Subject: DC servo actuator for a sample handler

We build small sample handlers for laboratories and need an actuator for the wrist: motor, reduction gear and tachogenerator in one body, turning endlessly both ways. We will take 2,000 a year and can pay up to 600 euros each.

Our arm has a 21 H7 recess, 2.5 mm deep, and three M3 screws on a 26 mm circle, entering 5 mm. We need 17 mm of 8 h6 shaft clear ahead of the recess. The first 45 mm behind the mounting face sits in a 37 mm bore. Behind that, nothing but leads may stand more than 28 mm from the axis, and the body must end within 125 mm of the face. Mass: 400 g at most.

We need 2.0 N m continuously at 30 rpm, 3.5 N m for starts, and 50 rpm unloaded. The shaft carries 196 N across its middle and 98 N along it. Free play at the output must stay under one arc minute.

Our two-wire amplifier gives 24 V DC, 0.8 A continuous and 1.1 A peak. Its 10 kilohm speed input expects 9 V at 30 rpm of the output, with under 2% RMS ripple. Bring the motor and speed leads out separately, with bare ends. The stop circuit cuts the power. The wrist is balanced, so it need not hold still then.

It works in dry rooms at 10 to 40 °C. Dust must stay out, and no grease may escape at the shaft. Parts that wear in normal running must be replaceable from outside, without opening the body. RoHS applies.

We come to you because gears are your trade. We know that your hobs stop at module 0.3 and that your grinder does round work only, and the price leaves no room for new machines.

# The design

**What the wrist asks of the gear**

The amplifier fixes the motor: two wires, 24 V and 1.1 A at most, so a brushed motor with no electronics inside. A motor that fits behind a 37 mm bore runs well at 3000 rpm. For 30 rpm that means 100:1, and for the 3.5 N m start 0.035 N m from the motor plus friction.

A planetary gear needs two or three stages for 100:1. Even if its last mesh sat at 18 mm radius, almost in the wall of the arm's bore, 0.02 mm of play there would be 0.02/18 rad, or 3.8 arc minutes. The limit is one. So I choose a strain wave gear: a thin toothed cup, bent oval by a cam, meshes at two opposite places in a rigid ring with two teeth more. With 200 and 202 teeth, one stage gives 100:1.

At module 0.3, our smallest hob, 200 teeth would make a 60 mm gear. I need module 0.1. The price rules out a new hobbing machine, so the cup's teeth are pot broached and the ring's are broached from its bore. Whether our presses can do this or a broaching shop must is still to be settled. The cup's plain wall is 20.0 mm across and its tooth roots 20.3, so the broach runs out freely.

**A cup that bends on every turn**

The cam lifts the wall 0.1 mm at each end of its long axis. The cup's tips then reach 10.40 mm radius against ring tips at 10.31, so the teeth engage by 0.09. At the short axis they clear by 0.11. The round cup measures 20.6 over its tips and the ring 20.62, so the ring slides on before the cam goes in.

The wall is 0.15 thick. At 3.5 N m its shear is 3500/(2π × 9.93² × 0.15) = 38 MPa. Bending the 0.3 mm rim under the teeth adds about 210,000 × 0.15 × 3 × 0.1/10² = 95 MPa, alternating. The floor thickens from 0.16 to 0.24 toward its boss and blends in with R0.6. Shear is highest there, 3500/(2π × 6.1² × 0.216) = 69 MPa. I use 42CrMo4 as sold, toughened, so no heat treatment distorts the thin wall, and tumble it to smooth the edges. A nickel-chromium-molybdenum steel would be tougher, so the cup's life must be proved by test.

Our grinder can't make an oval, so the cam is milled and sorted by size to suit bearing, cup and ring. It drives through a sliding cross coupling and floats 0.1 mm, so it centres itself in the ring as long as the motor's fits add up to less. The slider has 0.01 mm of play on each pair of flats, 6.2 and 5.3 mm long. Both ways that is 2 × (0.01/6.2 + 0.01/5.3)/100 rad, about 14 arc seconds at the output. The tooth flanks are cut without backlash.

**Carrying 196 N on an 8 mm shaft**

A crossed roller bearing would be stiff but dear. The price aim settles it: two stock 698 ball bearings, 13.6 mm apart at their centres. The load acts 11.8 ahead of the face and the front bearing's centre lies 2.7 behind it, so the front bearing takes 196 × 28.1/13.6 = 405 N, against a static rating of about 0.9 kN. The shaft sees 196 × 14.5/50 = 57 MPa there.

The outer rings lie against a land between them, which takes thrust either way. An M5 x 0.5 nut draws the inner rings together through a spacer and a selected shim, and clamps the cup as well. Its 4.4 kN gives the shaft its highest stress, 4400/14.5 = 303 MPa in the 4.3 mm relief at the thread. A nitrile lip seal in the pilot runs on an 11 mm collar of the shaft and keeps the grease in.

The gear housing is 6061, for mass. At 2,000 a year I turn it from bar: its bearing seats would need turning on a casting too. The ring is screwed straight into it, so the output torque goes to the arm without passing through the motor's joints.

**Motor and speed signal on one shaft**

The armature is 21 mm across, with 26 laminations of 0.5 mm. Some 52,000 a year justify a stamping die. Four bonded neodymium arcs sit in a steel case with a 2 mm wall, which carries their flux. I estimate 0.043 N m per ampere and friction of 0.012 N m under load. Then 0.8 A gives 100 × (0.034 − 0.012) = 2.2 N m, and 1.1 A gives 3.5.

With four poles and a wave winding, two brushes a quarter turn apart are enough. I put them at 45 degrees either side of the top, so both are reached from one side.

A tachogenerator on the output would have to give 9 V at 30 rpm, a hundred times the voltage per turn of one on the motor. It goes on the motor shaft, at 3 V per 1000 rpm. Bearings of its own would need a coupling and more length, so the motor shaft carries its brass sleeve 26.5 mm beyond the rear bearing. That saves money too. Its commutator is turned true there, which removes the effect of the sleeve's play. The alnico magnets span only 45 degrees, so the coils that a brush shorts lie between the poles, which keeps the voltage smooth. A moulded cage, keyed in the aluminium housing, sets them to the brushes without adjustment.

The rotor runs in two sealed 684 bearings. The front one is bonded and takes the gear's thrust, and its rubbing seals keep grease from the brushes. The rear one slides under a wave washer.

**Brushes that come out from outside**

Each brush runs in a brass guide moulded into a holder of glass-filled PBT. Unscrew the cap, and the spring, 14 mm long when free, lifts the contact plate 5.1 mm out of the holder, or 2.6 once the brush has worn by 2.5, with the brush hanging from it by its pigtail. The brush is oblong, 3.8 by 1.6, so it can't go in crosswise. Rubber covers keep dust off the motor's caps.

The leads are soldered to the guides. The motor's pair passes a rubber bush and leaves forward from a cover on top, 18 mm behind the arm's bore, which leaves room to bend. The speed pair has its own grommet at the rear.

**Putting it together**

The motor and tachogenerator are built up first, with the cam and its flexible bearing on the front. Output shaft and bearings go into the gear housing, then the lip seal, cup and ring. The motor slides in last, turned slowly. Its spigot enters its bore before the flexible bearing reaches the cup, so it guides the mesh. Three radial screws hold it, and removing them gives access to the gear.

**Check against the brief**

- Recess, M3 pattern and shaft: met, with a 21 h7 pilot 1.8 high, threads 6 deep and 19.3 mm of 8 h6 shaft ahead of the recess.
- Room: met. The body is 33 mm across in the bore, plus a label 0.1 thick, and ends at 112 mm. The tachogenerator's caps reach 24.6 mm from the axis.
- Mass: met by estimate, 0.35 kg.
- 2.0 N m at 30 rpm: to be tested at 10 °C. I estimate 2.2 N m cold, but stiffer grease may take friction past the 0.0144 N m that 2.0 allows. The motor takes 314 × 0.043 + 0.8 × 9 = 21 V. With hot magnets 5% weaker, 2.1 N m remains, which is thin, so continuous running at 40 °C is to be tested.
- 3.5 N m peak: missed hot, at about 3.3 N m; to be tested cold, where I estimate 3.5 but the grease is stiffer. The current limit leaves nothing in hand. So friction under load must fall from 0.012 to 1.1 × 0.95 × 0.043 − 0.035 = 0.0099 N m: shields must replace the rear motor bearing's rubbing seals, and grease and cam preload must be lightened until it does. I won't release the actuator until starts reach 3.5 N m both hot and at 10 °C.
- 50 rpm unloaded: missed cold, at an estimated 49 rpm; to be tested warm, where I expect 50. Cold, 50 rpm takes 22.5 V of back voltage, so idle current would have to stay under 0.17 A, and I expect about 0.2. The cut in friction that the hot start needs must close this gap too, measured at 10 °C. The model doesn't have this cut yet: it still shows the design that I estimate at 0.012 N m.
- 196 N and 98 N: met for shaft and bearings. The front bearing's 405 N also covers the thrust, as 0.6 × 405 + 0.5 × (98 + 80 of preload) is only 332. The shaft's 57 MPa alternates, but even tripled at the relief's corner it stays under a fatigue limit of about 400, and the nut's 303 under a yield of 750. The tilt that the side load gives the cup, an estimated 0.011 mm at its mouth, is to be tested with the cup's life.
- Free play: to be tested. The coupling gives 14 arc seconds, but cup and ring must also not slip where they are clamped: the cup's slot has 0.02 mm of play on the shaft's flats, and the ring's slot 0.04 on its dowel. A slip would cost 2 × 0.02/5.3 rad, or 26 arc minutes, at the cup and 0.04/12.8 rad, or 11, at the ring. The grip of nut and screws must be worked out against 3.5 N m, and a joint that falls short bonded.
- Speed signal: 9 V at 30 rpm is met, as the magnets are weakened on each unit until it gives that. Ripple, estimated at 0.6 to 1%, is to be tested.
- Separate bare-ended leads: met.
- Wear parts: met for all four brushes. The lip seal is reached from the front but glued in, so its change is to be tried. Missed for the commutators, bearings and gear, which wear more slowly but can't be changed without opening the body. Question to the buyer: may these few be changed in our workshop, on an opened actuator?
- Dust and grease: to be tested.
- RoHS: not shown yet. The solder is lead-free, but the free-cutting brass and steel depend on the exemptions for lead in alloys, which must still run at delivery, and the radial screws' yellow zinc must be ordered free of hexavalent chromium.
- Stop: cutting the power stops the drive. There is no brake, and a load can turn the gear backward, which the balanced wrist allows.
- Price: not costed, which must be done against the 600 euros before release. Stock ball bearings, broached teeth, a milled cam and a tachogenerator without bearings serve it.

design.py (build123d, millimetres) builds the pieces and their assembly, and ends with product, the parts list, where each made piece names the folder of its shop programs. Its other words: bodies: what moves as one, the first standing still; joins: how the copies of a body hold; joints: a tree, each at 0 in the pose drawn; couples: gears, screws, belts and cables; cables: drawn only; order: each copy with the way it comes from, and how far; show: about six seconds of the product at work; stands: false if it is held, hung or bolted down; mounted: what a wall, door or bench holds; bends: pressed aside as the other moves; in_place: wound, tied or threaded where it sits; yearly: how many are made in a year; spec: the ratings, loads, sizes and flows of such a product; drives: what moves each axis; tools: tool points with their payload. Part 1 of 2:

FILE: design.py
"""DC servo actuator, size 8: a 100:1 strain wave gear, a brushed 24 V motor and a DC tachogenerator on one axis.

Each round piece is built along its own Z. A station is a distance behind the mounting face;
an angle round the body counts from the top, plus to the right.
"""

import math

from build123d import *


# ---- Body, front to rear
BODY_D = 33
BODY_R = BODY_D / 2
HOUSING_L, RING_L, CASE_L, BRUSH_END_L, TACHO_L = 41, 3.5, 17, 19, 31.5
CASE_AT = HOUSING_L + RING_L
BRUSH_END_AT = CASE_AT + CASE_L
TACHO_AT = BRUSH_END_AT + BRUSH_END_L
REAR_AT = TACHO_AT + TACHO_L

# ---- Edges, fits and threads
EDGE, LEAD_IN = 0.2, 0.3
SLIP, CLOSE_FIT, GLUE_GAP, KNURL_GRIP = 0.02, 0.01, 0.06, 0.06  # on the diameter; on the inner piece, unless that is bought
MOULDED_GAP = 0.2  # on the diameter, where a moulded piece goes into metal
GATE_FLAT = 0.6  # a gate is sunk so deep on a flat, which keeps its vestige off the metal round it
BEARING_GRIP, HOUSING_GRIP = 0.006, 0.012  # k5 on both shafts; N6 in the gear housing
SPIGOT_L = 1.5
M2, M2_5, M3 = 2, 2.5, 3
PITCH = {M2: 0.4, M2_5: 0.45, M3: 0.5}
M2_CLEAR, M2_COUNTERBORE, M2_5_CLEAR, M2_5_HEAD = 2.2, 4, 2.7, 5.6
POINT_ANGLE = 140

# ---- Mounting face and output shaft: 21 h7 pilot, 3 x M3 on a 26 circle, 8 h6 shaft
BOSS_D, BOSS_H = 21, 1.8
MOUNT_R, MOUNT_HOLES, MOUNT_DEPTH = 13, 3, 6
SHAFT_D, SHAFT_REACH, SHAFT_CHAMFER = 8, 21.8, 0.5
SHAFT_COLLAR_D, SHAFT_COLLAR_L, SHAFT_BLEND = 11, 1.5, 0.5
SEAT_D = SHAFT_D + BEARING_GRIP
CENTRE_MOUTH, CENTRE_D, CENTRE_DEPTH = 3.2, 1.6, 3.2  # centre hole, 60 degrees

# ---- Output bearings, 698-2RS, back to back: the outer rings lie against a land of the housing, and a nut draws the inner rings together
BEARING_D, BEARING_W = 19, 6
BEARING_SEAT_D = BEARING_D - HOUSING_GRIP
INNER_RING_D, OUTER_RING_BORE, BALL_D, BALLS = 11.2, 16, 3.2, 8
SEAL_T, SEAL_SUNK = 0.6, 0.3
SHIM_T, SPACER_D, SPACER_L, LAND_BORE = 0.2, 10.5, 7.4, 16.6
PRELOAD_SET = 0.05  # how far each inner ring is drawn in past its outer ring; the shim is picked so that this gives 40 to 80 N
FRONT_RING_AT = SHAFT_COLLAR_L - BOSS_H
SPACER_AT = FRONT_RING_AT + BEARING_W + SHIM_T
REAR_RING_AT = SPACER_AT + SPACER_L
LAND_AT, LAND_END = FRONT_RING_AT + BEARING_W - PRELOAD_SET, REAR_RING_AT + PRELOAD_SET
RELIEF_D, RELIEF_W = 7.6, 0.9  # for the grinding wheel
LIP_SEAL_T, LIP_SEAL_STEP_D, LIP_SEAL_GROOVE_D, LIP_SEAL_GROOVE, LIP_GRIP = 1.4, 16, 14, 0.4, 0.5

# ---- Strain wave gear
MODULE, PRESSURE_ANGLE, SHIFT = 0.1, 20, 2.5  # cup and ring have the same shift and no backlash
CUP_TEETH, RING_TEETH = 200, 202
RATIO = CUP_TEETH // (RING_TEETH - CUP_TEETH)
LIFT = MODULE * (RING_TEETH - CUP_TEETH) / 2  # how far the cam pushes the cup out
CUP_AT = REAR_RING_AT + BEARING_W
CUP_L, CUP_BORE, CUP_WALL, CUP_CORNER = 14.7, 19.7, 0.15, 0.4
CUP_BOSS_D, CUP_BOSS_L, CUP_SLOT_W, CUP_SLOT_DEPTH = 11, 3.2, 6, 1.8
DIAPHRAGM_T, DIAPHRAGM_ROOT_T, DIAPHRAGM_TAPER_D, DIAPHRAGM_BLEND = 0.16, 0.24, 15, 0.6
CUP_TIP_D, CUP_ROOT_D, TEETH_W, TEETH_RAMP = 20.6, 20.3, 4.2, 1
MOUTH_L, MOUTH_D, MOUTH_TIP_D = 0.5, 20, 20.4  # the lead-ins for the wave bearing and for the ring
PILOT_D, CLAMP_T, NUT_PITCH, NUT_AF, NUT_H = 5, 2, 0.5, 8, 2.5  # M5 x 0.5
NUT_RELIEF_D, NUT_RELIEF_W, NUT_THREAD_L = 4.3, 1, 4.1
SPLINE_AT, SPLINE_D, SPLINE_W = 29.2, 30, 4
SPLINE_TIP_D, SPLINE_ROOT_D = CUP_TIP_D + SLIP, 20.9  # the ring slides over the cup while that is still round
SPLINE_SCREW_R, SPLINE_SCREWS, SPLINE_SCREW_ANGLE, SPLINE_DEPTH = 12.8, 4, 45, 4.8
DOWEL_D, DOWEL_L, DOWEL_DEPTH = 2, 10, 5  # the motor flange stops the dowel before it can leave its hole
DOWEL_SLOT_L, DOWEL_SLOT_W = 2.4, DOWEL_D + 2 * SLIP
CUP_ROOM_D = 21.6
CAM_AT, CAM_D, CAM_W = 30, 14.7, 3.5
CAM_RIM_D, CAM_RIM_W, CAM_GRIP, CAM_WASHER_T = 15.6, 0.4, 0.01, 0.5
WAVE_BALL_D, WAVE_BALLS, WAVE_RING_T, WAVE_GROOVE = 1.6, 21, 0.6, 0.15

# ---- Sliding cross coupling: the cam floats on its hub and centres itself in the ring
HUB_AT, HUB_D, HUB_L, NOSE_D = 34, 10, 3.4, 5.6  # the tacho sleeve has the same hub
STUB_D, STUB_L, NECK_D, NECK_L = 6, 6.1, 8, 2.3
SLIDER_L, SLIDER_W, SLIDER_T, SLIDER_CORNER = 10.6, 9, 2.4, 1.3
FLOAT, SLIDER_PLAY = 0.1, 0.01  # how far the cam can move off the axis; the play across the driving flats, 14 arc seconds at the output
CAM_CLIP_T, CAM_GROOVE_D, CAM_GROOVE_W = 0.7, 5.7, 0.8  # for DIN 471 6 x 0.7
SET_SCREW_L, FLAT_R, FLAT_L = 3, 1.7, 4
CAM_SCREW_AT = HUB_AT + HUB_L / 2

# ---- Motor flange: the bright ring
FLANGE_AT = 35.5  # the spigot is 1.2 in its bore before the wave bearing reaches the cup
KEY_WAY_W, KEY_WAY_DEPTH = 3, 1.7  # the way in for the cam hub's set screw and its key
RADIAL_AT, RADIAL_ANGLE, RADIAL_HEAD, RADIAL_SUNK = 38.7, 45, 3, 0.15
RADIAL_SCREWS, RADIAL_L, RADIAL_DEPTH = 3, 4, 3.4
HUB_ROOM_D, LIP_BORE, LIP_T = 12, 7.4, 1
TIE_R, TIE_ANGLE, TIE_HEAD_AT, TIE_DEPTH = 12.2, 75, 40.5, 6.2

# ---- Motor: four poles, 13 slots, wave wound, so two brushes a quarter turn apart
ROTOR_D, SMALL_BEARING_D, SMALL_BEARING_W = 4, 9, 4  # 684 bearings
SMALL_RING_BORE, SMALL_BALL_D = 7.2, 1.5
FRONT_BEARING_AT, BACK_BEARING_AT = 38.8, 75.5
COLLAR_AT = FRONT_BEARING_AT + SMALL_BEARING_W
WAVE_WASHER_AT = BACK_BEARING_AT + SMALL_BEARING_W
WAVE_WASHER_GAP, WAVE_WASHER_H, WAVE_WASHER_T, WAVES = 0.7, 0.9, 0.1, 3
WAVE_WASHER_D, WAVE_WASHER_RECESS_D = 9.2, 9.5  # wider than the bearing's seat, so the washer is captive
COLLAR_D, ROTOR_SHOULDER_D, INDEX_FLAT = 7, 4.9, 0.3  # a flat of this depth clocks each stack and commutator
CASE_BORE, WINDING_ROOM_D = 29, 20.4
POLES, MAGNET_ANGLE, AIR_GAP = 4, 66, 0.3
MAGNET_AT, MAGNET_L = CASE_AT + SPIGOT_L, 13.5
PRONG_BORE, PRONG_H, PRONG_PLAY, TIE_WAY = 21.8, 2, 1, 2.5  # between the magnets; the play is in degrees
SLOTS, SHEET_T, SLOT_MOUTH, SHOE_T, SLOT_CORNER = 13, 0.5, 1, 0.7, 0.3
INSULATION_T = 0.15
ARMATURE_D, ARMATURE_BORE, ARMATURE_ROOT_R, ARMATURE_TOOTH = 21, 6, 5.3, 1.8
STACK_AT, STACK_SHEETS, END_TURNS_L = 46.5, 26, 3  # a sheet is left out where the strip runs thick
STACK_L = STACK_SHEETS * SHEET_T
COMMUTATOR_AT, COMMUTATOR_D, COMMUTATOR_BORE, COMMUTATOR_L = 63.5, 9, 5, 9
RISER_H, RISER_L = 1.2, 1.3

# ---- Tachogenerator: 3 V per 1000 rpm
TACHO_BORE, TACHO_REAR_BORE = 30, 27
RETURN_RING_AT, RETURN_RING_L = 86.5, 10.5
CAGE_AT = RETURN_RING_AT + RETURN_RING_L
CAGE_T, CAGE_PRONG_H, CAGE_WAY = 1, 3, 6.5
CAGE_PRONG_TAPER = 5  # degrees, the magnets' lead-in
CAGE_KEY_W, CAGE_KEY_L, CAGE_KEY_T, CAGE_KEY_R, KEY_PLAY = 3, 2, 1.2, 14.6, 0.1  # the keyway in the housing
TACHO_ARMATURE_D, TACHO_ARMATURE_BORE, TACHO_ROOT_R, TACHO_TOOTH = 18, 7, 4.9, 1.1
TACHO_STACK_AT, TACHO_SHEETS = 89, 14
TACHO_STACK_L = TACHO_SHEETS * SHEET_T
TACHO_MAGNET_L = TACHO_STACK_L + 2
TACHO_MAGNET_ANGLE = 45  # the coils that a brush shorts lie between the poles, which keeps the voltage smooth
TACHO_COMMUTATOR_AT, TACHO_COMMUTATOR_D, TACHO_COMMUTATOR_BORE, TACHO_COMMUTATOR_L = 98.5, 12, 6, 7.5
SLEEVE_HUB_AT, SLEEVE_COLLAR_D = 82.4, 8
SLEEVE_END_AT = TACHO_COMMUTATOR_AT + TACHO_COMMUTATOR_L  # the motor shaft runs on to here
SLEEVE_SCREW_AT = SLEEVE_HUB_AT + HUB_L / 2
REAR_COVER_D, REAR_COVER_T = 31, 2.5
COVER_SCREW_R, COVER_SCREW_ANGLE, COVER_SCREW_L, COVER_SCREW_DEPTH = 11.8, 90, 35, 5.7
GROMMET_AT, GROMMET_D, GROMMET_H = 102.5, 8.6, 1.5
GROMMET_HOLE, GROMMET_BORE = 6, 2.8  # the two leads stretch its bore, which grips them

# ---- Brush gear; a name that ends in _R is a distance from the axis, except PIGTAIL_R, the radius of the pigtail's coils
BRUSH_ANGLES = (-45, 45)
MOTOR_BRUSH_AT, TACHO_BRUSH_AT = 69, 103
TACHO_HOLDER_D, TACHO_HOLDER_R, HOLDER_NECK_D, HOLDER_NECK_L = 10.5, 22, 9.8, 0.4
TACHO_CAP_D, CAP_H, CAP_GAP, CAP_RIBS, CAP_RIB = 11, 1.7, 0.3, 48, 0.3
CAP_SLOT_L, CAP_SLOT_W, CAP_SLOT_DEPTH, CAP_TURNS = 4.2, 2, 0.9, (55, 48)
HOLDER_PARTING_H = 1.6  # the tacho holder's mould parts so far above its shoulder, which lifts the gate out of the spot face
MOTOR_HOLDER_D, MOTOR_HOLDER_R, MOTOR_CAP_D = 10, 18.7, 8
HOLDER_SEAT_R, HOLDER_HOLE, HOLDER_SHANK_L = 15.5, 8, 3.5
HOLDER_KEY_W, HOLDER_KEY_REACH, HOLDER_KEY_L = 2, 4.9, 2  # the keyway in each seat, which lines the brush up with the shaft
GUIDE_L, GUIDE_D, GUIDE_HEAD_D, GUIDE_HEAD_L, GUIDE_BORE = 13.8, 6, 7, 2.6, 2.8
CAP_THREAD, CAP_PITCH, GUIDE_THREAD_L, GUIDE_WELL = 5, 0.5, 3.6, 4.4  # M5 x 0.5
CAP_NOSE_D, CAP_RELIEF_L, CAP_THREAD_L, STEM_COLLAR_D = 4.3, 1.2, 3.7, 6
STEM_COLLAR_L = CAP_H - CAP_SLOT_DEPTH
PLATE_D, PLATE_T, PLATE_HOLE = 4.3, 0.3, 0.6
CAP_STEM_L = CAP_GAP + GUIDE_WELL - PLATE_T
BRUSH_L, BRUSH_W, BRUSH_PLAY, BRUSH_NECK_D, BRUSH_NECK_L = 3.8, 1.6, 0.1, 2, 0.8  # narrower than a bar, and oblong, so it can't go in crosswise
# 0.4 N, and 0.3 N after 2.5 of wear; with the cap off it then still lifts the plate 2.6 out of the holder.
SPRING_D, SPRING_WIRE, SPRING_COILS, SPRING_FITTED, SPRING_FREE = 2.6, 0.18, 15, 4.5, 14
PIGTAIL_D, PIGTAIL_R, PIGTAIL_TURNS, PIGTAIL_LEAD, PIGTAIL_SUNK = 0.5, 0.75, 2.5, 1, 1.5  # its coils pay out to the spring's free length

# ---- Covers and labels; heights count from the body's skin
COVER_W, COVER_LID_W, COVER_H, COVER_LID_T, COVER_CORNER, COVER_ROOF = 12, 12.6, 5.3, 1.5, 1.8, 1
COVER_POCKET_D = MOTOR_HOLDER_D - 0.6  # it is stretched over the holder
LEAD_COVER_AT, LEAD_COVER_L, LEAD_COVER_W, LEAD_COVER_H = 63, 16.2, 11.4, 6
LEAD_COVER_WALL, LEAD_COVER_CORNER, DRAFT = 1.2, 0.8, 1
LEAD_D, LEAD_HOLE, LEAD_SIDE, LEAD_H = 1.6, 1.8, 2.4, 3.3
BUSH_AT, BUSH_D, BUSH_R, BUSH_L, BUSH_SIDE, BUSH_BORE = 70.5, 6, 10, 4.5, 1.2, 1.4  # the leads stretch its bores
PEG_AT, PEG_D, PEG_L, PEG_HOLE_DEPTH = 75.5, 2, 1.5, 2
LABEL_T, LABEL_CORNER = 0.1, 1
LABEL_AT, LABEL_L, LABEL_ANGLE = 12, 17.3, 106
TACHO_LABEL_AT, TACHO_LABEL_L, TACHO_LABEL_ANGLE = 82, 13, 200


# ---------------------------------------------------------------- helpers

def chamfered(corners):
    """The points (diameter, z) of a turned outline; a third number breaks that corner by so much."""
    points = []
    for before, here, after in zip([corners[-1], *corners], corners, [*corners[1:], corners[0]]):
        if len(here) == 2:
            points.append(here)
            continue
        for other in (before, after):
            dr, dz = (other[0] - here[0]) / 2, other[1] - here[1]
            share = here[2] / math.hypot(dr, dz)
            points.append((here[0] + 2 * dr * share, here[1] + dz * share))
    return points


def half_section(corners):
    """The sketch that is revolved about Z."""
    with BuildSketch(Plane.XZ) as section:
        with BuildLine():
            Polyline([(d / 2, z) for d, z in chamfered(corners)], close=True)
        make_face()
    return section.sketch


def ring_corners(bore, outside, length, inner_break=EDGE, outer_break=EDGE):
    return [(bore, 0, inner_break), (outside, 0, outer_break), (outside, length, outer_break), (bore, length, inner_break)]


def point_length(d):
    return d / 2 / math.tan(math.radians(POINT_ANGLE / 2))


def drilled_depth(size, depth):
    """A blind thread is drilled two pitches deeper than it is tapped."""
    return depth + 2 * PITCH[size]


def blind_hole(d, depth):
    """What a drill takes away, from z = 0 down."""
    with BuildPart() as hole:
        revolve(half_section([(0, 0), (d, 0), (d, -depth), (0, -depth - point_length(d))]), Axis.Z)
    return hole.part


def tapped_hole(size, depth):
    """What drill and tap take away, from z = 0 down."""
    core, drilled = size - PITCH[size], drilled_depth(size, depth)
    with BuildPart() as hole:
        revolve(half_section([(0, 0), (size, 0), (size, -depth), (core, -depth), (core, -drilled), (0, -drilled - point_length(core))]), Axis.Z)
    return hole.part


def facing_front(z):
    return Plane(origin=(0, 0, z), x_dir=(1, 0, 0), z_dir=(0, 0, -1))


def radial(z, angle, r):
    """A plane whose Z points away from the axis and whose X points to the rear."""
    way = Vector(math.cos(math.radians(angle)), math.sin(math.radians(angle)), 0)
    return Plane(origin=way * r + Vector(0, 0, z), x_dir=(0, 0, 1), z_dir=way)


def spaced(count, first=0):
    return [first + 360 * k / count for k in range(count)]


def polar(r, angle):
    return r * math.cos(math.radians(angle)), r * math.sin(math.radians(angle))


def flatted(d, flat_r):
    """A circle with a flat on +X."""
    with BuildSketch() as section:
        Circle(d / 2)
        with Locations((flat_r, 0)):
            Rectangle(d, d, align=(Align.MIN, Align.CENTER), mode=Mode.SUBTRACT)
    return section.sketch


def involute_outline(teeth, root_d, tip_d):
    """The corners of a toothed wheel, a tooth on +X. At this module a flank is straight within two microns."""
    angle = math.radians(PRESSURE_ANGLE)
    pitch_d = MODULE * teeth
    thickness = MODULE * (math.pi / 2 + 2 * SHIFT * math.tan(angle))

    def half(d):
        roll = math.acos(pitch_d * math.cos(angle) / d)
        return math.degrees(thickness / pitch_d + math.tan(angle) - angle - math.tan(roll) + roll)

    return [polar(d / 2, middle + side * half(d)) for middle in spaced(teeth) for d, side in ((root_d, -1), (tip_d, -1), (tip_d, 1), (root_d, 1))]


# ---------------------------------------------------------------- gear head

CUP_ROOM_AT = LAND_END + BEARING_W
HOUSING_CORNERS = [
    (BEARING_SEAT_D, -BOSS_H, LEAD_IN), (BOSS_D, -BOSS_H, EDGE), (BOSS_D, 0), (BODY_D, 0, LEAD_IN), (BODY_D, HOUSING_L, EDGE),
    (SPLINE_D, HOUSING_L, LEAD_IN), (SPLINE_D, SPLINE_AT), (CUP_ROOM_D, SPLINE_AT, EDGE), (CUP_ROOM_D, CUP_ROOM_AT),
    (BEARING_SEAT_D, CUP_ROOM_AT, LEAD_IN), (BEARING_SEAT_D, LAND_END), (LAND_BORE, LAND_END), (LAND_BORE, LAND_AT), (BEARING_SEAT_D, LAND_AT)]
RADIAL_MOUTH = RADIAL_HEAD + 2 * RADIAL_SUNK
DOWEL_HOLE_DEPTH = DOWEL_DEPTH + 1


def make_gear_housing():
    mount, screw, dowel = tapped_hole(M3, MOUNT_DEPTH), tapped_hole(M2, SPLINE_DEPTH), blind_hole(DOWEL_D - 0.2, DOWEL_HOLE_DEPTH)
    with BuildPart() as housing:
        revolve(half_section(HOUSING_CORNERS), Axis.Z)
        with Locations(facing_front(0)), PolarLocations(MOUNT_R, MOUNT_HOLES):
            add(mount, mode=Mode.SUBTRACT)
            CounterSinkHole(M3 / 2, M3 / 2 + EDGE / 2, depth=1, counter_sink_angle=90)
        with Locations((0, 0, SPLINE_AT)), PolarLocations(SPLINE_SCREW_R, SPLINE_SCREWS, SPLINE_SCREW_ANGLE):
            add(screw, mode=Mode.SUBTRACT)
        with Locations((SPLINE_SCREW_R, 0, SPLINE_AT)):
            add(dowel, mode=Mode.SUBTRACT)
            Hole(DOWEL_D / 2, DOWEL_DEPTH)
        with Locations(*[radial(RADIAL_AT, angle, BODY_R) for angle in spaced(RADIAL_SCREWS, RADIAL_ANGLE)]):
            CounterSinkHole(M2_CLEAR / 2, RADIAL_MOUTH / 2, depth=3, counter_sink_angle=90)
    return housing.part


CENTRE_CONE_L = (CENTRE_MOUTH - CENTRE_D) / 2 / math.tan(math.radians(30))
CUP_FLOOR_AT = CUP_AT + CUP_BOSS_L
FRONT_SEAT_END, JOURNAL_END, PILOT_END = FRONT_RING_AT + BEARING_W, CUP_AT + CUP_SLOT_DEPTH - 0.1, CUP_FLOOR_AT - 0.1
NUT_THREAD_AT = PILOT_END + NUT_RELIEF_W
SHAFT_END_AT = NUT_THREAD_AT + NUT_THREAD_L
SHAFT_PILOT_D, SHAFT_FLATS, SHAFT_FLATS_AT = PILOT_D - CLOSE_FIT, CUP_SLOT_W - SLIP, CUP_AT - 0.2
OUTPUT_SHAFT_CORNERS = [
    (0, CENTRE_DEPTH + point_length(CENTRE_D) - SHAFT_REACH), (CENTRE_D, CENTRE_DEPTH - SHAFT_REACH), (CENTRE_D, CENTRE_CONE_L - SHAFT_REACH),
    (CENTRE_MOUTH, -SHAFT_REACH), (SHAFT_D, -SHAFT_REACH, SHAFT_CHAMFER), (SHAFT_D, -BOSS_H), (SHAFT_COLLAR_D, -BOSS_H, LEAD_IN), (SHAFT_COLLAR_D, FRONT_RING_AT),
    (RELIEF_D, FRONT_RING_AT), (RELIEF_D, FRONT_RING_AT + RELIEF_W), (SEAT_D, FRONT_RING_AT + RELIEF_W), (SEAT_D, FRONT_SEAT_END), (SHAFT_D, FRONT_SEAT_END),
    (SHAFT_D, JOURNAL_END, LEAD_IN), (SHAFT_PILOT_D, JOURNAL_END), (SHAFT_PILOT_D, PILOT_END), (NUT_RELIEF_D, PILOT_END), (NUT_RELIEF_D, NUT_THREAD_AT),
    (PILOT_D, NUT_THREAD_AT), (PILOT_D, SHAFT_END_AT, NUT_PITCH), (0, SHAFT_END_AT)]


def make_output_shaft():
    """It goes in from the front. Its nut clamps both inner rings, the spacer and the cup against the collar with 4.4 kN; two flats lie in the cup's slot."""
    with BuildPart() as shaft:
        revolve(half_section(OUTPUT_SHAFT_CORNERS), Axis.Z)
        fillet(shaft.edges().filter_by_position(Axis.Z, -BOSS_H - 0.01, -BOSS_H + 0.01).filter_by(GeomType.CIRCLE).sort_by(SortBy.RADIUS)[0], SHAFT_BLEND)
        with BuildSketch(Plane.XY.offset(SHAFT_FLATS_AT)):
            with GridLocations(0, SHAFT_FLATS + SHAFT_D, 1, 2):
                Rectangle(SHAFT_D, SHAFT_D)
        extrude(amount=JOURNAL_END - SHAFT_FLATS_AT, mode=Mode.SUBTRACT)
    return shaft.part


LIP_SEAL_D, LIP_SEAL_BORE = BEARING_SEAT_D - GLUE_GAP, SHAFT_COLLAR_D - LIP_GRIP
LIP_SEAL_CORNERS = [
    (LIP_SEAL_BORE, LIP_SEAL_GROOVE), (LIP_SEAL_GROOVE_D - 2 * LIP_SEAL_GROOVE, LIP_SEAL_GROOVE), (LIP_SEAL_GROOVE_D, 0.1), (LIP_SEAL_STEP_D, 0.1), (LIP_SEAL_STEP_D, 0),
    (LIP_SEAL_D, 0, EDGE), (LIP_SEAL_D, LIP_SEAL_T), (OUTER_RING_BORE, LIP_SEAL_T), (SHAFT_COLLAR_D + 1, LIP_SEAL_T - 0.2), (LIP_SEAL_BORE, LIP_SEAL_GROOVE + LEAD_IN)]


def make_lip_seal():
    """It lies on the front bearing's outer ring, and its lip runs on the shaft's collar."""
    with BuildPart() as seal:
        revolve(half_section(LIP_SEAL_CORNERS), Axis.Z)
    return seal.part


SPACER_BORE = SHAFT_D + 0.1
SPACER_CORNERS = ring_corners(SPACER_BORE, SPACER_D, SPACER_L)


def make_spacer():
    with BuildPart() as spacer:
        revolve(half_section(SPACER_CORNERS), Axis.Z)
    return spacer.part


CUP_D = CUP_BORE + 2 * CUP_WALL
DIAPHRAGM_ROOT_AT, DIAPHRAGM_AT = CUP_BOSS_L - DIAPHRAGM_ROOT_T, CUP_BOSS_L - DIAPHRAGM_T
TEETH_AT = CUP_L - TEETH_W
RAMP_AT = TEETH_AT - TEETH_RAMP
CUP_OUTLINE = involute_outline(CUP_TEETH, CUP_ROOT_D, CUP_TIP_D + SLIP)  # the tips stay as they are turned
CUP_CORNERS = [
    (PILOT_D, 0), (CUP_BOSS_D, 0), (CUP_BOSS_D, DIAPHRAGM_ROOT_AT), (DIAPHRAGM_TAPER_D, DIAPHRAGM_AT), (CUP_D, DIAPHRAGM_AT), (CUP_D, RAMP_AT),
    (CUP_TIP_D, TEETH_AT), (CUP_TIP_D, CUP_L - MOUTH_L), (MOUTH_TIP_D, CUP_L), (MOUTH_D, CUP_L), (CUP_BORE, CUP_L - MOUTH_L), (CUP_BORE, CUP_BOSS_L), (PILOT_D, CUP_BOSS_L)]


def make_flexspline():
    """Drawn round, as it is machined. The cam bends its mouth out into the ring at two places, and draws it clear between them.

    The diaphragm thickens toward the boss and blends into it. With 196 N on the shaft the mouth is 0.011 off the axis;
    with the pilots' play on top of that, the root sees under 200 MPa of alternating stress.
    """
    with BuildPart() as cup:
        revolve(half_section(CUP_CORNERS), Axis.Z)
        for d, z, radius in ((CUP_BORE, CUP_BOSS_L, CUP_CORNER), (CUP_D, DIAPHRAGM_AT, CUP_CORNER + CUP_WALL), (CUP_BOSS_D, DIAPHRAGM_ROOT_AT, DIAPHRAGM_BLEND)):
            fillet(cup.edges().filter_by(GeomType.CIRCLE).sort_by_distance((d / 2, 0, z))[0], radius)
        with BuildSketch(Plane.YZ):
            Rectangle(CUP_SLOT_W, 2 * CUP_SLOT_DEPTH)
        extrude(amount=CUP_BOSS_D, both=True, mode=Mode.SUBTRACT)
        chamfer(cup.edges().group_by(Axis.Z)[0].filter_by(Axis.X), EDGE)
        with Locations(facing_front(CUP_SLOT_DEPTH)):
            CounterSinkHole(PILOT_D / 2, PILOT_D / 2 + EDGE, counter_sink_angle=90)
        with BuildSketch(Plane.XY.offset(RAMP_AT)):
            Circle(CUP_ROOM_D / 2)
            Polygon(*CUP_OUTLINE, align=None, mode=Mode.SUBTRACT)
        extrude(amount=CUP_L, mode=Mode.SUBTRACT)
    return cup.part


CLAMP_BORE = PILOT_D + 0.2
CLAMP_CORNERS = ring_corners(CLAMP_BORE, CUP_BOSS_D, CLAMP_T)


def make_clamp_washer():
    with BuildPart() as washer:
        revolve(half_section(CLAMP_CORNERS), Axis.Z)
    return washer.part


SPLINE_OUTLINE = involute_outline(RING_TEETH, SPLINE_TIP_D, SPLINE_ROOT_D)
SPLINE_BLANK_BORE = SPLINE_TIP_D - 0.1
SPLINE_CORNERS = [(SPLINE_BLANK_BORE, 0, LEAD_IN), (SPLINE_D - SLIP, 0, LEAD_IN), (SPLINE_D - SLIP, SPLINE_W, EDGE), (SPLINE_BLANK_BORE, SPLINE_W, LEAD_IN)]


def make_circular_spline():
    """Its teeth are chamfered at both ends. They close on the cup's over the balls, and its flare preloads them behind that.

    The pilot alone centres it; the dowel clocks it in a radial slot.
    """
    with BuildPart() as ring:
        revolve(half_section(SPLINE_CORNERS), Axis.Z)
        with Locations((0, 0, SPLINE_W)), PolarLocations(SPLINE_SCREW_R, SPLINE_SCREWS, SPLINE_SCREW_ANGLE):
            Hole(M2_CLEAR / 2)
        with BuildSketch():
            Polygon(*SPLINE_OUTLINE, align=None)
            with Locations((SPLINE_SCREW_R, 0)):
                SlotOverall(DOWEL_SLOT_L, DOWEL_SLOT_W)
        extrude(amount=SPLINE_W, mode=Mode.SUBTRACT)
    return ring.part


CAM_L = CAM_W + CAM_RIM_W
CAM_BORE = STUB_D + 2 * FLOAT
CAM_AXES = ((CAM_D + CAM_GRIP) / 2 + LIFT, (CAM_D + CAM_GRIP) / 2 - LIFT)
POCKET_AT = HUB_AT - SLIDER_T - CAM_AT
POCKET = (SLIDER_L, SLIDER_W + 2 * FLOAT, SLIDER_CORNER)


def make_wave_cam():
    """Cams are sorted by size and matched to bearing, cup and ring, which sets the preload of the mesh. Whatever its grip, the bearing is shut in between rim and washer."""
    with BuildPart() as cam:
        with BuildSketch():
            Ellipse(*CAM_AXES)
        extrude(amount=CAM_W)
        chamfer(cam.edges().sort_by(Axis.Z)[0], LEAD_IN)
        with BuildSketch(Plane.XY.offset(CAM_W)):
            Circle(CAM_RIM_D / 2)
        extrude(amount=CAM_RIM_W)
        Hole(CAM_BORE / 2)
        with BuildSketch(Plane.XY.offset(POCKET_AT)):
            RectangleRounded(*POCKET)
        extrude(amount=SLIDER_T, mode=Mode.SUBTRACT)
    return cam.part


CAM_WASHER_AT, CAM_WASHER_BORE = CAM_AT - CAM_WASHER_T, STUB_D + 0.2


def make_cam_washer():
    """Under the hub's circlip, it takes the gear's forward pull on the wave bearing."""
    with BuildPart() as washer:
        with BuildSketch():
            Circle(CAM_RIM_D / 2)
            Circle(CAM_WASHER_BORE / 2, mode=Mode.SUBTRACT)
        extrude(amount=CAM_WASHER_T)
    return washer.part


SLIDER_OUTLINE = (SLIDER_L - SLIDER_PLAY, SLIDER_W, SLIDER_CORNER + 0.1)
SLIDER_WINDOW = (NECK_D + 2 * FLOAT, STUB_D, SLIDER_CORNER)


def make_coupling_slider():
    """It slides along X on the hub's flats, and along Y in the cam's pocket. Sliders are gauged and matched to hub and cam for their play."""
    with BuildPart() as slider:
        with BuildSketch():
            RectangleRounded(*SLIDER_OUTLINE)
            RectangleRounded(*SLIDER_WINDOW, mode=Mode.SUBTRACT)
        extrude(amount=SLIDER_T)
    return slider.part


FLATS = STUB_D - SLIDER_PLAY
CAM_GROOVE = (CAM_WASHER_AT - HUB_AT - CAM_GROOVE_W, CAM_WASHER_AT - HUB_AT)
HUB_CORNERS = [
    (ROTOR_D, -STUB_L, EDGE), (FLATS, -STUB_L, EDGE), (FLATS, CAM_GROOVE[0]), (CAM_GROOVE_D, CAM_GROOVE[0]), (CAM_GROOVE_D, CAM_GROOVE[1]), (FLATS, CAM_GROOVE[1]),
    (FLATS, -NECK_L), (NECK_D, -NECK_L, EDGE), (NECK_D, 0), (HUB_D, 0, EDGE), (HUB_D, HUB_L, EDGE),
    (NOSE_D, HUB_L), (NOSE_D, FRONT_BEARING_AT - HUB_AT), (ROTOR_D, FRONT_BEARING_AT - HUB_AT, EDGE)]


def make_cam_hub():
    """Its nose bears on the front bearing, which sets the cam under the teeth."""
    with BuildPart() as hub:
        revolve(half_section(HUB_CORNERS), Axis.Z)
        with BuildSketch():
            with GridLocations(0, FLATS + NECK_D, 1, 2):
                Rectangle(NECK_D, NECK_D)
        extrude(amount=-NECK_L, mode=Mode.SUBTRACT)
        with Locations(radial(HUB_L / 2, 0, HUB_D / 2)):
            Hole(M2 / 2, HUB_D / 2)
    return hub.part


# ---------------------------------------------------------------- motor

FLANGE_FRONT = FLANGE_AT - HOUSING_L
FLANGE_REAR = MAGNET_AT - HOUSING_L
FLANGE_SEAT = FRONT_BEARING_AT - HOUSING_L
FLANGE_ROOM_D = WINDING_ROOM_D - 0.4
ROTOR_HOUSING_D = SMALL_BEARING_D + SLIP  # the front bearing is bonded, to take the gear's 9 N of thrust both ways; the rear one slides
FLANGE_CORNERS = [
    (HUB_ROOM_D, FLANGE_FRONT, EDGE), (SPLINE_D - SLIP, FLANGE_FRONT, LEAD_IN), (SPLINE_D - SLIP, 0), (BODY_D, 0), (BODY_D, RING_L),
    (CASE_BORE - SLIP, RING_L), (CASE_BORE - SLIP, FLANGE_REAR + PRONG_H, LEAD_IN), (PRONG_BORE, FLANGE_REAR + PRONG_H, LEAD_IN), (PRONG_BORE, FLANGE_REAR),
    (FLANGE_ROOM_D, FLANGE_REAR), (FLANGE_ROOM_D, FLANGE_SEAT + SMALL_BEARING_W), (ROTOR_HOUSING_D, FLANGE_SEAT + SMALL_BEARING_W, LEAD_IN),
    (ROTOR_HOUSING_D, FLANGE_SEAT), (LIP_BORE, FLANGE_SEAT), (LIP_BORE, FLANGE_SEAT - LIP_T), (HUB_ROOM_D, FLANGE_SEAT - LIP_T)]
POLE_START = (360 / POLES - MAGNET_ANGLE) / 2  # the long screws pass through the gaps between the magnets
MAGNET_SEAT_ANGLE = MAGNET_ANGLE + PRONG_PLAY


def magnet_seats(seat_angle, screw_angle, way):
    """What is cut from a rim to leave two prongs in each gap between the magnets, with a screw's way between them."""
    with BuildSketch() as seats:
        with PolarLocations(0, POLES, screw_angle + 180 / POLES):
            Polygon((0, 0), polar(BODY_D, -seat_angle / 2), polar(BODY_D, seat_angle / 2), align=None)
        with PolarLocations(0, 2, screw_angle, 180):
            Rectangle(2 * BODY_D, way)
    return seats.sketch


def make_motor_flange():
    """The magnets stand on its spigot, between its prongs. The tie screws clock it to the brushes, which sets the neutral position."""
    screw, seats = tapped_hole(M2, RADIAL_DEPTH), magnet_seats(MAGNET_SEAT_ANGLE, TIE_ANGLE, TIE_WAY)
    with BuildPart() as flange:
        revolve(half_section(FLANGE_CORNERS), Axis.Z)
        with BuildSketch(Plane.XY.offset(FLANGE_REAR)):
            add(seats)
        extrude(amount=PRONG_H, mode=Mode.SUBTRACT)
        with BuildSketch(Plane.XY.offset(FLANGE_FRONT)):
            Rectangle(BODY_R, KEY_WAY_W, align=(Align.MIN, Align.CENTER))
        extrude(amount=KEY_WAY_DEPTH, mode=Mode.SUBTRACT)
        with Locations(facing_front(FLANGE_FRONT)), PolarLocations(TIE_R, 2, -TIE_ANGLE):
            CounterBoreHole(M2_CLEAR / 2, M2_COUNTERBORE / 2, TIE_HEAD_AT - FLANGE_AT)
        with Locations(*[radial(RADIAL_AT - HOUSING_L, angle, SPLINE_D / 2) for angle in spaced(RADIAL_SCREWS, RADIAL_ANGLE)]):
            add(screw, mode=Mode.SUBTRACT)
    return flange.part


CASE_CORNERS = ring_corners(CASE_BORE, BODY_D, CASE_L, LEAD_IN)


def make_motor_case():
    """The magnets' return path, clamped between its spigots by the tie screws."""
    with BuildPart() as case:
        revolve(half_section(CASE_CORNERS), Axis.Z)
    return case.part


BACK_SEAT = BACK_BEARING_AT - BRUSH_END_AT
BACK_LIP = BACK_SEAT + SMALL_BEARING_W + WAVE_WASHER_GAP
RECESS_AT = BACK_SEAT + SMALL_BEARING_W - 0.1
BRUSH_END_REAR = BRUSH_END_L + SPIGOT_L
BRUSH_END_CORNERS = [
    (WINDING_ROOM_D, -SPIGOT_L, EDGE), (CASE_BORE - SLIP, -SPIGOT_L, LEAD_IN), (CASE_BORE - SLIP, 0), (BODY_D, 0, EDGE), (BODY_D, BRUSH_END_L, EDGE),
    (TACHO_BORE - SLIP, BRUSH_END_L), (TACHO_BORE - SLIP, BRUSH_END_REAR, LEAD_IN), (LIP_BORE, BRUSH_END_REAR), (LIP_BORE, BACK_LIP),
    (WAVE_WASHER_RECESS_D, BACK_LIP), (WAVE_WASHER_RECESS_D, RECESS_AT), (ROTOR_HOUSING_D, RECESS_AT), (ROTOR_HOUSING_D, BACK_SEAT, LEAD_IN), (WINDING_ROOM_D, BACK_SEAT)]
HOLDER_KEYWAY_DEPTH = BODY_R - HOLDER_SEAT_R + HOLDER_KEY_L + 0.3
HOLDER_KEY_CENTRE = HOLDER_KEY_REACH - HOLDER_KEY_W / 2


def holder_seat(holder_d):
    """What is cut for a brush holder, from the skin at z = 0 down: hole, spot face and a keyway toward the rear."""
    with BuildPart() as seat:
        for d, depth in ((HOLDER_HOLE, BODY_R / 2), (holder_d + MOULDED_GAP, BODY_R - HOLDER_SEAT_R)):
            Cylinder(d / 2, depth, align=(Align.CENTER, Align.CENTER, Align.MAX))
        with BuildSketch():
            SlotCenterPoint((HOLDER_KEY_CENTRE / 2, 0), (HOLDER_KEY_CENTRE, 0), HOLDER_KEY_W)
        extrude(amount=-HOLDER_KEYWAY_DEPTH)
    return seat.part


def make_brush_end():
    tie, screw, peg = tapped_hole(M2, TIE_DEPTH), tapped_hole(M2_5, COVER_SCREW_DEPTH), blind_hole(PEG_D + MOULDED_GAP, PEG_HOLE_DEPTH)
    seat = holder_seat(MOTOR_HOLDER_D)
    with BuildPart() as end:
        revolve(half_section(BRUSH_END_CORNERS), Axis.Z)
        with Locations(facing_front(-SPIGOT_L)), PolarLocations(TIE_R, 2, -TIE_ANGLE):
            add(tie, mode=Mode.SUBTRACT)
        with Locations((0, 0, BRUSH_END_REAR)), PolarLocations(COVER_SCREW_R, 2, COVER_SCREW_ANGLE):
            add(screw, mode=Mode.SUBTRACT)
        with Locations(*[radial(MOTOR_BRUSH_AT - BRUSH_END_AT, angle, BODY_R) for angle in BRUSH_ANGLES]):
            add(seat, mode=Mode.SUBTRACT)
        with Locations(radial(BUSH_AT - BRUSH_END_AT, 0, BODY_R)):
            Hole(BUSH_D / 2, BODY_R / 2)
        with Locations(radial(PEG_AT - BRUSH_END_AT, 0, BODY_R)):
            add(peg, mode=Mode.SUBTRACT)
    return end.part


def index_flat(bore):
    """How far from the axis the flat lies on the seat for that bore."""
    return bore / 2 - INDEX_FLAT - SLIP


ROTOR_END_D, ROTOR_SEAT_D, COMMUTATOR_SEAT_D = ROTOR_D - CLOSE_FIT, ROTOR_D + BEARING_GRIP, COMMUTATOR_BORE - SLIP
MOTOR_SHAFT_CORNERS = [(d, at - CAM_AT, *edge) for d, at, *edge in [
    (0, CAM_AT), (ROTOR_END_D, CAM_AT, LEAD_IN), (ROTOR_END_D, FRONT_BEARING_AT), (ROTOR_SEAT_D, FRONT_BEARING_AT), (ROTOR_SEAT_D, COLLAR_AT),
    (ROTOR_SHOULDER_D, COLLAR_AT), (ROTOR_SHOULDER_D, COLLAR_AT + 0.5), (COLLAR_D, COLLAR_AT + 0.5), (COLLAR_D, STACK_AT),
    (ARMATURE_BORE + KNURL_GRIP, STACK_AT), (ARMATURE_BORE + KNURL_GRIP, COMMUTATOR_AT, EDGE), (COMMUTATOR_SEAT_D, COMMUTATOR_AT),
    (COMMUTATOR_SEAT_D, BACK_BEARING_AT), (ROTOR_SEAT_D, BACK_BEARING_AT), (ROTOR_SEAT_D, WAVE_WASHER_AT), (ROTOR_END_D, WAVE_WASHER_AT),
    (ROTOR_END_D, SLEEVE_END_AT, LEAD_IN), (0, SLEEVE_END_AT)]]
ROTOR_FLATS = [(ARMATURE_BORE, STACK_AT, COMMUTATOR_AT), (COMMUTATOR_BORE, COMMUTATOR_AT, BACK_BEARING_AT)]


def make_motor_shaft():
    """Knurled under the stack only; the commutator is bonded on a ground seat, so that nothing strains its resin hub."""
    with BuildPart() as shaft:
        revolve(half_section(MOTOR_SHAFT_CORNERS), Axis.Z)
        with BuildSketch(*[radial(at - CAM_AT, 0, FLAT_R) for at in (CAM_SCREW_AT, SLEEVE_SCREW_AT)]):
            Rectangle(FLAT_L, ROTOR_D)
        extrude(amount=ROTOR_D, mode=Mode.SUBTRACT)
        for bore, start, end in ROTOR_FLATS:
            with Locations(radial((start + end) / 2 - CAM_AT, 0, index_flat(bore))):
                Box(end - start, bore, bore, align=(Align.CENTER, Align.CENTER, Align.MIN), mode=Mode.SUBTRACT)
    return shaft.part


def slot_punch(d, root_r, tooth):
    """One armature slot on +X as (x, y, corner radius), between teeth with parallel sides: floor, widest place, neck under the shoes, and out past the rim."""
    half = math.pi / SLOTS
    side = lambda x: x * math.tan(half) - tooth / 2 / math.cos(half)
    neck = d / 2 - SHOE_T
    widest = neck - 0.5
    upper = [(root_r, side(root_r), SLOT_CORNER), (widest, side(widest), SLOT_CORNER), (neck, SLOT_MOUTH / 2, SLOT_CORNER), (d / 2 + 0.3, SLOT_MOUTH / 2, 0)]
    return [(x, -y, radius) for x, y, radius in upper] + upper[::-1]


def slots(d, root_r, tooth, inset=0):
    """All the slots, as punched, or with an inset as insulated."""
    with BuildSketch() as slot:
        Polygon(*[(x, y) for x, y, _ in slot_punch(d, root_r, tooth)], align=None)
        fillet(slot.vertices().filter_by_position(Axis.X, 0, d / 2), SLOT_CORNER)
        if inset:
            offset(amount=-inset)
    with BuildSketch() as ring:
        with PolarLocations(0, SLOTS):
            add(slot.sketch)
    return ring.sketch


def lamination(d, bore, root_r, tooth):
    """The sheets are lined up by their slots in a jig and baked into one stack by their bonding varnish."""
    hole, punched = flatted(bore, bore / 2 - INDEX_FLAT), slots(d, root_r, tooth)
    with BuildPart() as sheet:
        with BuildSketch():
            Circle(d / 2)
            add([hole, punched], mode=Mode.SUBTRACT)
        extrude(amount=SHEET_T)
    return sheet.part


def make_motor_lamination():
    return lamination(ARMATURE_D, ARMATURE_BORE, ARMATURE_ROOT_R, ARMATURE_TOOTH)


def insulation(d, bore, root_r, tooth, stack_l, collar_d, rear_l):
    """Epoxy, fused on once the stack is on its seat and brushed free of burrs: it lines the slots, and covers both end faces and the shaft under the end turns."""
    punched, lined, seat = slots(d, root_r, tooth), slots(d, root_r, tooth, INSULATION_T), flatted(bore + KNURL_GRIP, index_flat(bore))
    with BuildPart() as coat:
        with BuildSketch(Plane.XY.offset(-INSULATION_T)):
            Circle(d / 2 - 0.1)
            add(lined, mode=Mode.SUBTRACT)
        extrude(amount=stack_l + 2 * INSULATION_T)
        with BuildSketch():
            Circle(d / 2)
            add(punched, mode=Mode.SUBTRACT)
        extrude(amount=stack_l, mode=Mode.SUBTRACT)
        with BuildSketch():
            Circle(collar_d / 2 + INSULATION_T)
        extrude(amount=-END_TURNS_L)
        with BuildSketch(Plane.XY.offset(stack_l)):
            Circle((bore + KNURL_GRIP) / 2 + INSULATION_T)
        extrude(amount=rear_l - EDGE)
        Cylinder(collar_d / 2, END_TURNS_L, align=(Align.CENTER, Align.CENTER, Align.MAX), mode=Mode.SUBTRACT)
        with BuildSketch(Plane.XY.offset(stack_l)):
            add(seat)
        extrude(amount=rear_l, mode=Mode.SUBTRACT)
    return coat.part


REAR_TURNS_L = COMMUTATOR_AT - STACK_AT - STACK_L


def make_motor_insulation():
    return insulation(ARMATURE_D, ARMATURE_BORE, ARMATURE_ROOT_R, ARMATURE_TOOTH, STACK_L, COLLAR_D, REAR_TURNS_L)


def winding(d, root_r, tooth, stack_l, rear_l):
    """The wire in the insulated slots, and its end turns; those at the rear reach the commutator's risers."""
    lined = slots(d, root_r, tooth, INSULATION_T)
    inside, outside = 2 * root_r - 1.2, d - 2 * SHOE_T - 1
    with BuildPart() as coils:
        for start, end in ((-END_TURNS_L, -INSULATION_T), (stack_l + INSULATION_T, stack_l + rear_l)):
            with BuildSketch(Plane.XZ):
                with Locations(((inside + outside) / 4, (start + end) / 2)):
                    RectangleRounded((outside - inside) / 2, end - start, 0.6)
            revolve(axis=Axis.Z)
        with BuildSketch(Plane.XY.offset(-INSULATION_T)):
            add(lined)
            Circle(d / 2 - SHOE_T - 2 * INSULATION_T, mode=Mode.INTERSECT)
        extrude(amount=stack_l + 2 * INSULATION_T)
    return coils.part


def make_motor_winding():
    return winding(ARMATURE_D, ARMATURE_ROOT_R, ARMATURE_TOOTH, STACK_L, REAR_TURNS_L)

def commutator(d, bore, length, lead=0):
    """The flat in its bore sets the bars so many degrees ahead of the slots. Drawn as it is after being turned true on its armature."""
    hole = flatted(bore, bore / 2 - INDEX_FLAT)
    with BuildPart() as bars:
        revolve(half_section([(0, 0), (d + 2 * RISER_H, 0), (d + 2 * RISER_H, RISER_L), (d, RISER_L), (d, length, EDGE), (0, length)]), Axis.Z)
        with BuildSketch():
            add(hole)
            with PolarLocations(d / 2 + RISER_H / 2, SLOTS, 180 / SLOTS + lead):
                Rectangle(2 * RISER_H - 0.4, 0.3)  # the undercut between two bars
        extrude(amount=length, mode=Mode.SUBTRACT)
        chamfer(bars.faces().sort_by(Axis.Z)[0].inner_wires()[0].edges(), LEAD_IN)
    return bars.part


COMMUTATOR_TURN = BRUSH_ANGLES[1] - (TIE_ANGLE - 180 / POLES)  # the bars lead their coils by as much as the brushes stand off the poles' middles


def make_motor_commutator():
    return commutator(COMMUTATOR_D, COMMUTATOR_BORE, COMMUTATOR_L, COMMUTATOR_TURN)


def arc_magnet(armature_d, seat_d, length, angle):
    with BuildPart() as magnet:
        revolve(half_section(ring_corners(armature_d + 2 * AIR_GAP, seat_d - GLUE_GAP, length)), Axis.Z, angle)
    return magnet.part


def make_motor_magnet():
    return arc_magnet(ARMATURE_D, CASE_BORE, MAGNET_L, MAGNET_ANGLE)


# ---------------------------------------------------------------- tachogenerator

RETURN_SHOULDER = CAGE_AT + CAGE_T - TACHO_AT
TACHO_HOUSING_CORNERS = [
    (TACHO_BORE, 0, LEAD_IN), (BODY_D, 0, EDGE), (BODY_D, TACHO_L, EDGE), (REAR_COVER_D, TACHO_L, EDGE), (REAR_COVER_D, TACHO_L - REAR_COVER_T),
    (TACHO_REAR_BORE, TACHO_L - REAR_COVER_T), (TACHO_REAR_BORE, RETURN_SHOULDER), (TACHO_BORE, RETURN_SHOULDER)]


def make_tacho_housing():
    seat = holder_seat(TACHO_HOLDER_D)
    with BuildPart() as housing:
        revolve(half_section(TACHO_HOUSING_CORNERS), Axis.Z)
        with BuildSketch():
            Rectangle(CAGE_KEY_R, CAGE_KEY_W, align=(Align.MAX, Align.CENTER))
        extrude(amount=TACHO_L, mode=Mode.SUBTRACT)
        with Locations(*[radial(TACHO_BRUSH_AT - TACHO_AT, angle, BODY_R) for angle in BRUSH_ANGLES]):
            add(seat, mode=Mode.SUBTRACT)
        with Locations(radial(GROMMET_AT - TACHO_AT, 0, BODY_R)):
            Hole(GROMMET_HOLE / 2, BODY_R / 2)
    return housing.part


CAGE_D = TACHO_BORE - MOULDED_GAP
CAGE_GATE_R = CAGE_D / 2 - GATE_FLAT
TACHO_POLE_START = (360 / POLES - TACHO_MAGNET_ANGLE) / 2


def make_magnet_cage():
    """The magnets stand on it, between its prongs; its key clocks them to the brushes, which sets the neutral position. z = 0 is the face that they stand on."""
    rim, seats = flatted(CAGE_D, CAGE_GATE_R), magnet_seats(TACHO_MAGNET_ANGLE + PRONG_PLAY, COVER_SCREW_ANGLE, CAGE_WAY)
    with BuildPart() as cage:
        with BuildSketch():
            add(rim)
            Circle(TACHO_ARMATURE_D / 2 + AIR_GAP, mode=Mode.SUBTRACT)
            with PolarLocations(COVER_SCREW_R, 2, COVER_SCREW_ANGLE):
                Circle(M2_5_CLEAR / 2, mode=Mode.SUBTRACT)
        extrude(amount=CAGE_T)
        with BuildSketch():
            Circle((TACHO_REAR_BORE - MOULDED_GAP) / 2)
            Circle(PRONG_BORE / 2, mode=Mode.SUBTRACT)
            add(seats, mode=Mode.SUBTRACT)
        extrude(amount=-CAGE_PRONG_H, taper=CAGE_PRONG_TAPER)
        with BuildSketch(Plane.XY.offset(CAGE_T)):
            with Locations((MOULDED_GAP - CAGE_KEY_R, 0)):
                Rectangle(CAGE_KEY_T, CAGE_KEY_W - KEY_PLAY, align=(Align.MIN, Align.CENTER))
        extrude(amount=CAGE_KEY_L)
        chamfer(cage.edges().group_by(Axis.Z)[-1], LEAD_IN)
    return cage.part


RETURN_RING_CORNERS = ring_corners(TACHO_REAR_BORE, TACHO_BORE - GLUE_GAP, RETURN_RING_L, outer_break=LEAD_IN)


def make_return_ring():
    with BuildPart() as ring:
        revolve(half_section(RETURN_RING_CORNERS), Axis.Z)
    return ring.part


SLEEVE_CORNERS = [(d, at - WAVE_WASHER_AT, *edge) for d, at, *edge in [
    (ROTOR_D, WAVE_WASHER_AT, EDGE), (NOSE_D, WAVE_WASHER_AT), (NOSE_D, SLEEVE_HUB_AT), (HUB_D, SLEEVE_HUB_AT, EDGE), (HUB_D, SLEEVE_HUB_AT + HUB_L, EDGE),
    (SLEEVE_COLLAR_D, SLEEVE_HUB_AT + HUB_L), (SLEEVE_COLLAR_D, TACHO_STACK_AT), (TACHO_ARMATURE_BORE + KNURL_GRIP, TACHO_STACK_AT),
    (TACHO_ARMATURE_BORE + KNURL_GRIP, TACHO_COMMUTATOR_AT, EDGE), (TACHO_COMMUTATOR_BORE - SLIP, TACHO_COMMUTATOR_AT),
    (TACHO_COMMUTATOR_BORE - SLIP, SLEEVE_END_AT, LEAD_IN), (ROTOR_D, SLEEVE_END_AT)]]
SLEEVE_FLATS = [(TACHO_ARMATURE_BORE, TACHO_STACK_AT, TACHO_COMMUTATOR_AT), (TACHO_COMMUTATOR_BORE, TACHO_COMMUTATOR_AT, SLEEVE_END_AT)]


def make_tacho_sleeve():
    """The motor shaft carries it over its whole length."""
    with BuildPart() as sleeve:
        revolve(half_section(SLEEVE_CORNERS), Axis.Z)
        with Locations(radial(SLEEVE_SCREW_AT - WAVE_WASHER_AT, 0, HUB_D / 2)):
            Hole(M2 / 2, HUB_D / 2)
        for bore, start, end in SLEEVE_FLATS:
            with Locations(radial((start + end) / 2 - WAVE_WASHER_AT, 0, index_flat(bore))):
                Box(end - start, bore, bore, align=(Align.CENTER, Align.CENTER, Align.MIN), mode=Mode.SUBTRACT)
    return sleeve.part


def make_tacho_lamination():
    return lamination(TACHO_ARMATURE_D, TACHO_ARMATURE_BORE, TACHO_ROOT_R, TACHO_TOOTH)


TACHO_REAR_TURNS_L = TACHO_COMMUTATOR_AT - TACHO_STACK_AT - TACHO_STACK_L


def make_tacho_insulation():
    return insulation(TACHO_ARMATURE_D, TACHO_ARMATURE_BORE, TACHO_ROOT_R, TACHO_TOOTH, TACHO_STACK_L, SLEEVE_COLLAR_D, TACHO_REAR_TURNS_L)


def make_tacho_winding():
    return winding(TACHO_ARMATURE_D, TACHO_ROOT_R, TACHO_TOOTH, TACHO_STACK_L, TACHO_REAR_TURNS_L)


def make_tacho_commutator():
    return commutator(TACHO_COMMUTATOR_D, TACHO_COMMUTATOR_BORE, TACHO_COMMUTATOR_L)


def make_tacho_magnet():
    return arc_magnet(TACHO_ARMATURE_D, TACHO_REAR_BORE, TACHO_MAGNET_L, TACHO_MAGNET_ANGLE)


REAR_COVER_CORNERS = [(0, 0), (REAR_COVER_D - 0.1, 0, LEAD_IN), (REAR_COVER_D - 0.1, REAR_COVER_T, EDGE), (0, REAR_COVER_T)]


def make_rear_cover():
    with BuildPart() as cover:
        revolve(half_section(REAR_COVER_CORNERS), Axis.Z)
        with Locations((0, 0, REAR_COVER_T)), PolarLocations(COVER_SCREW_R, 2, COVER_SCREW_ANGLE):
            CounterSinkHole(M2_5_CLEAR / 2, M2_5_HEAD / 2, counter_sink_angle=90)
    return cover.part


# ---------------------------------------------------------------- brush gear: Z points outward, z = 0 is the holder's top

GUIDE_TAP_DRILL = CAP_THREAD - CAP_PITCH
BRUSH_WAY = (BRUSH_L + BRUSH_PLAY, BRUSH_W + BRUSH_PLAY)
GUIDE_OUTSIDE = [(GUIDE_D, -GUIDE_L, EDGE), (GUIDE_D, -GUIDE_HEAD_L), (GUIDE_HEAD_D, -GUIDE_HEAD_L), (GUIDE_HEAD_D, 0)]


def make_brush_guide():
    """The brass liner: it guides the brush, takes the cap's thread and has the lead soldered to its bare end."""
    with BuildPart() as guide:
        revolve(half_section([(0, -GUIDE_L), *GUIDE_OUTSIDE, (0, 0)]), Axis.Z)
        CounterBoreHole(GUIDE_TAP_DRILL / 2, CAP_THREAD / 2, GUIDE_THREAD_L, depth=GUIDE_WELL)
        with BuildSketch():
            Rectangle(*BRUSH_WAY)
            Circle(GUIDE_BORE / 2)
        extrude(amount=-GUIDE_L, mode=Mode.SUBTRACT)
    return guide.part


def brush_holder(top_r, head):
    """Moulded round the guide, which a pin of the mould lines up with the key. The key also takes the torque on the cap. head: its outline from the shoulder up."""
    shoulder = HOLDER_SEAT_R - top_r
    foot, shank = shoulder - HOLDER_SHANK_L, HOLDER_HOLE - MOULDED_GAP
    with BuildPart() as holder:
        revolve(half_section([(GUIDE_D, foot), (shank, foot, LEAD_IN), (shank, shoulder), *head,
                              (GUIDE_HEAD_D, 0), (GUIDE_HEAD_D, -GUIDE_HEAD_L), (GUIDE_D, -GUIDE_HEAD_L)]), Axis.Z)
        with BuildSketch(Plane.XY.offset(shoulder)):
            SlotCenterPoint((HOLDER_KEY_CENTRE / 2, 0), (HOLDER_KEY_CENTRE, 0), HOLDER_KEY_W - KEY_PLAY)
            Circle((GUIDE_D + shank) / 4, mode=Mode.SUBTRACT)
        extrude(amount=-HOLDER_KEY_L)
    return holder.part


def drafted(d, height):
    return d - 2 * height * math.tan(math.radians(DRAFT))


MOTOR_HEAD_H, TACHO_HEAD_H = MOTOR_HOLDER_R - HOLDER_SEAT_R, TACHO_HOLDER_R - HOLDER_SEAT_R
MOTOR_GATE_R, TACHO_PARTING = MOTOR_HOLDER_D / 2 - GATE_FLAT, HOLDER_PARTING_H - TACHO_HEAD_H
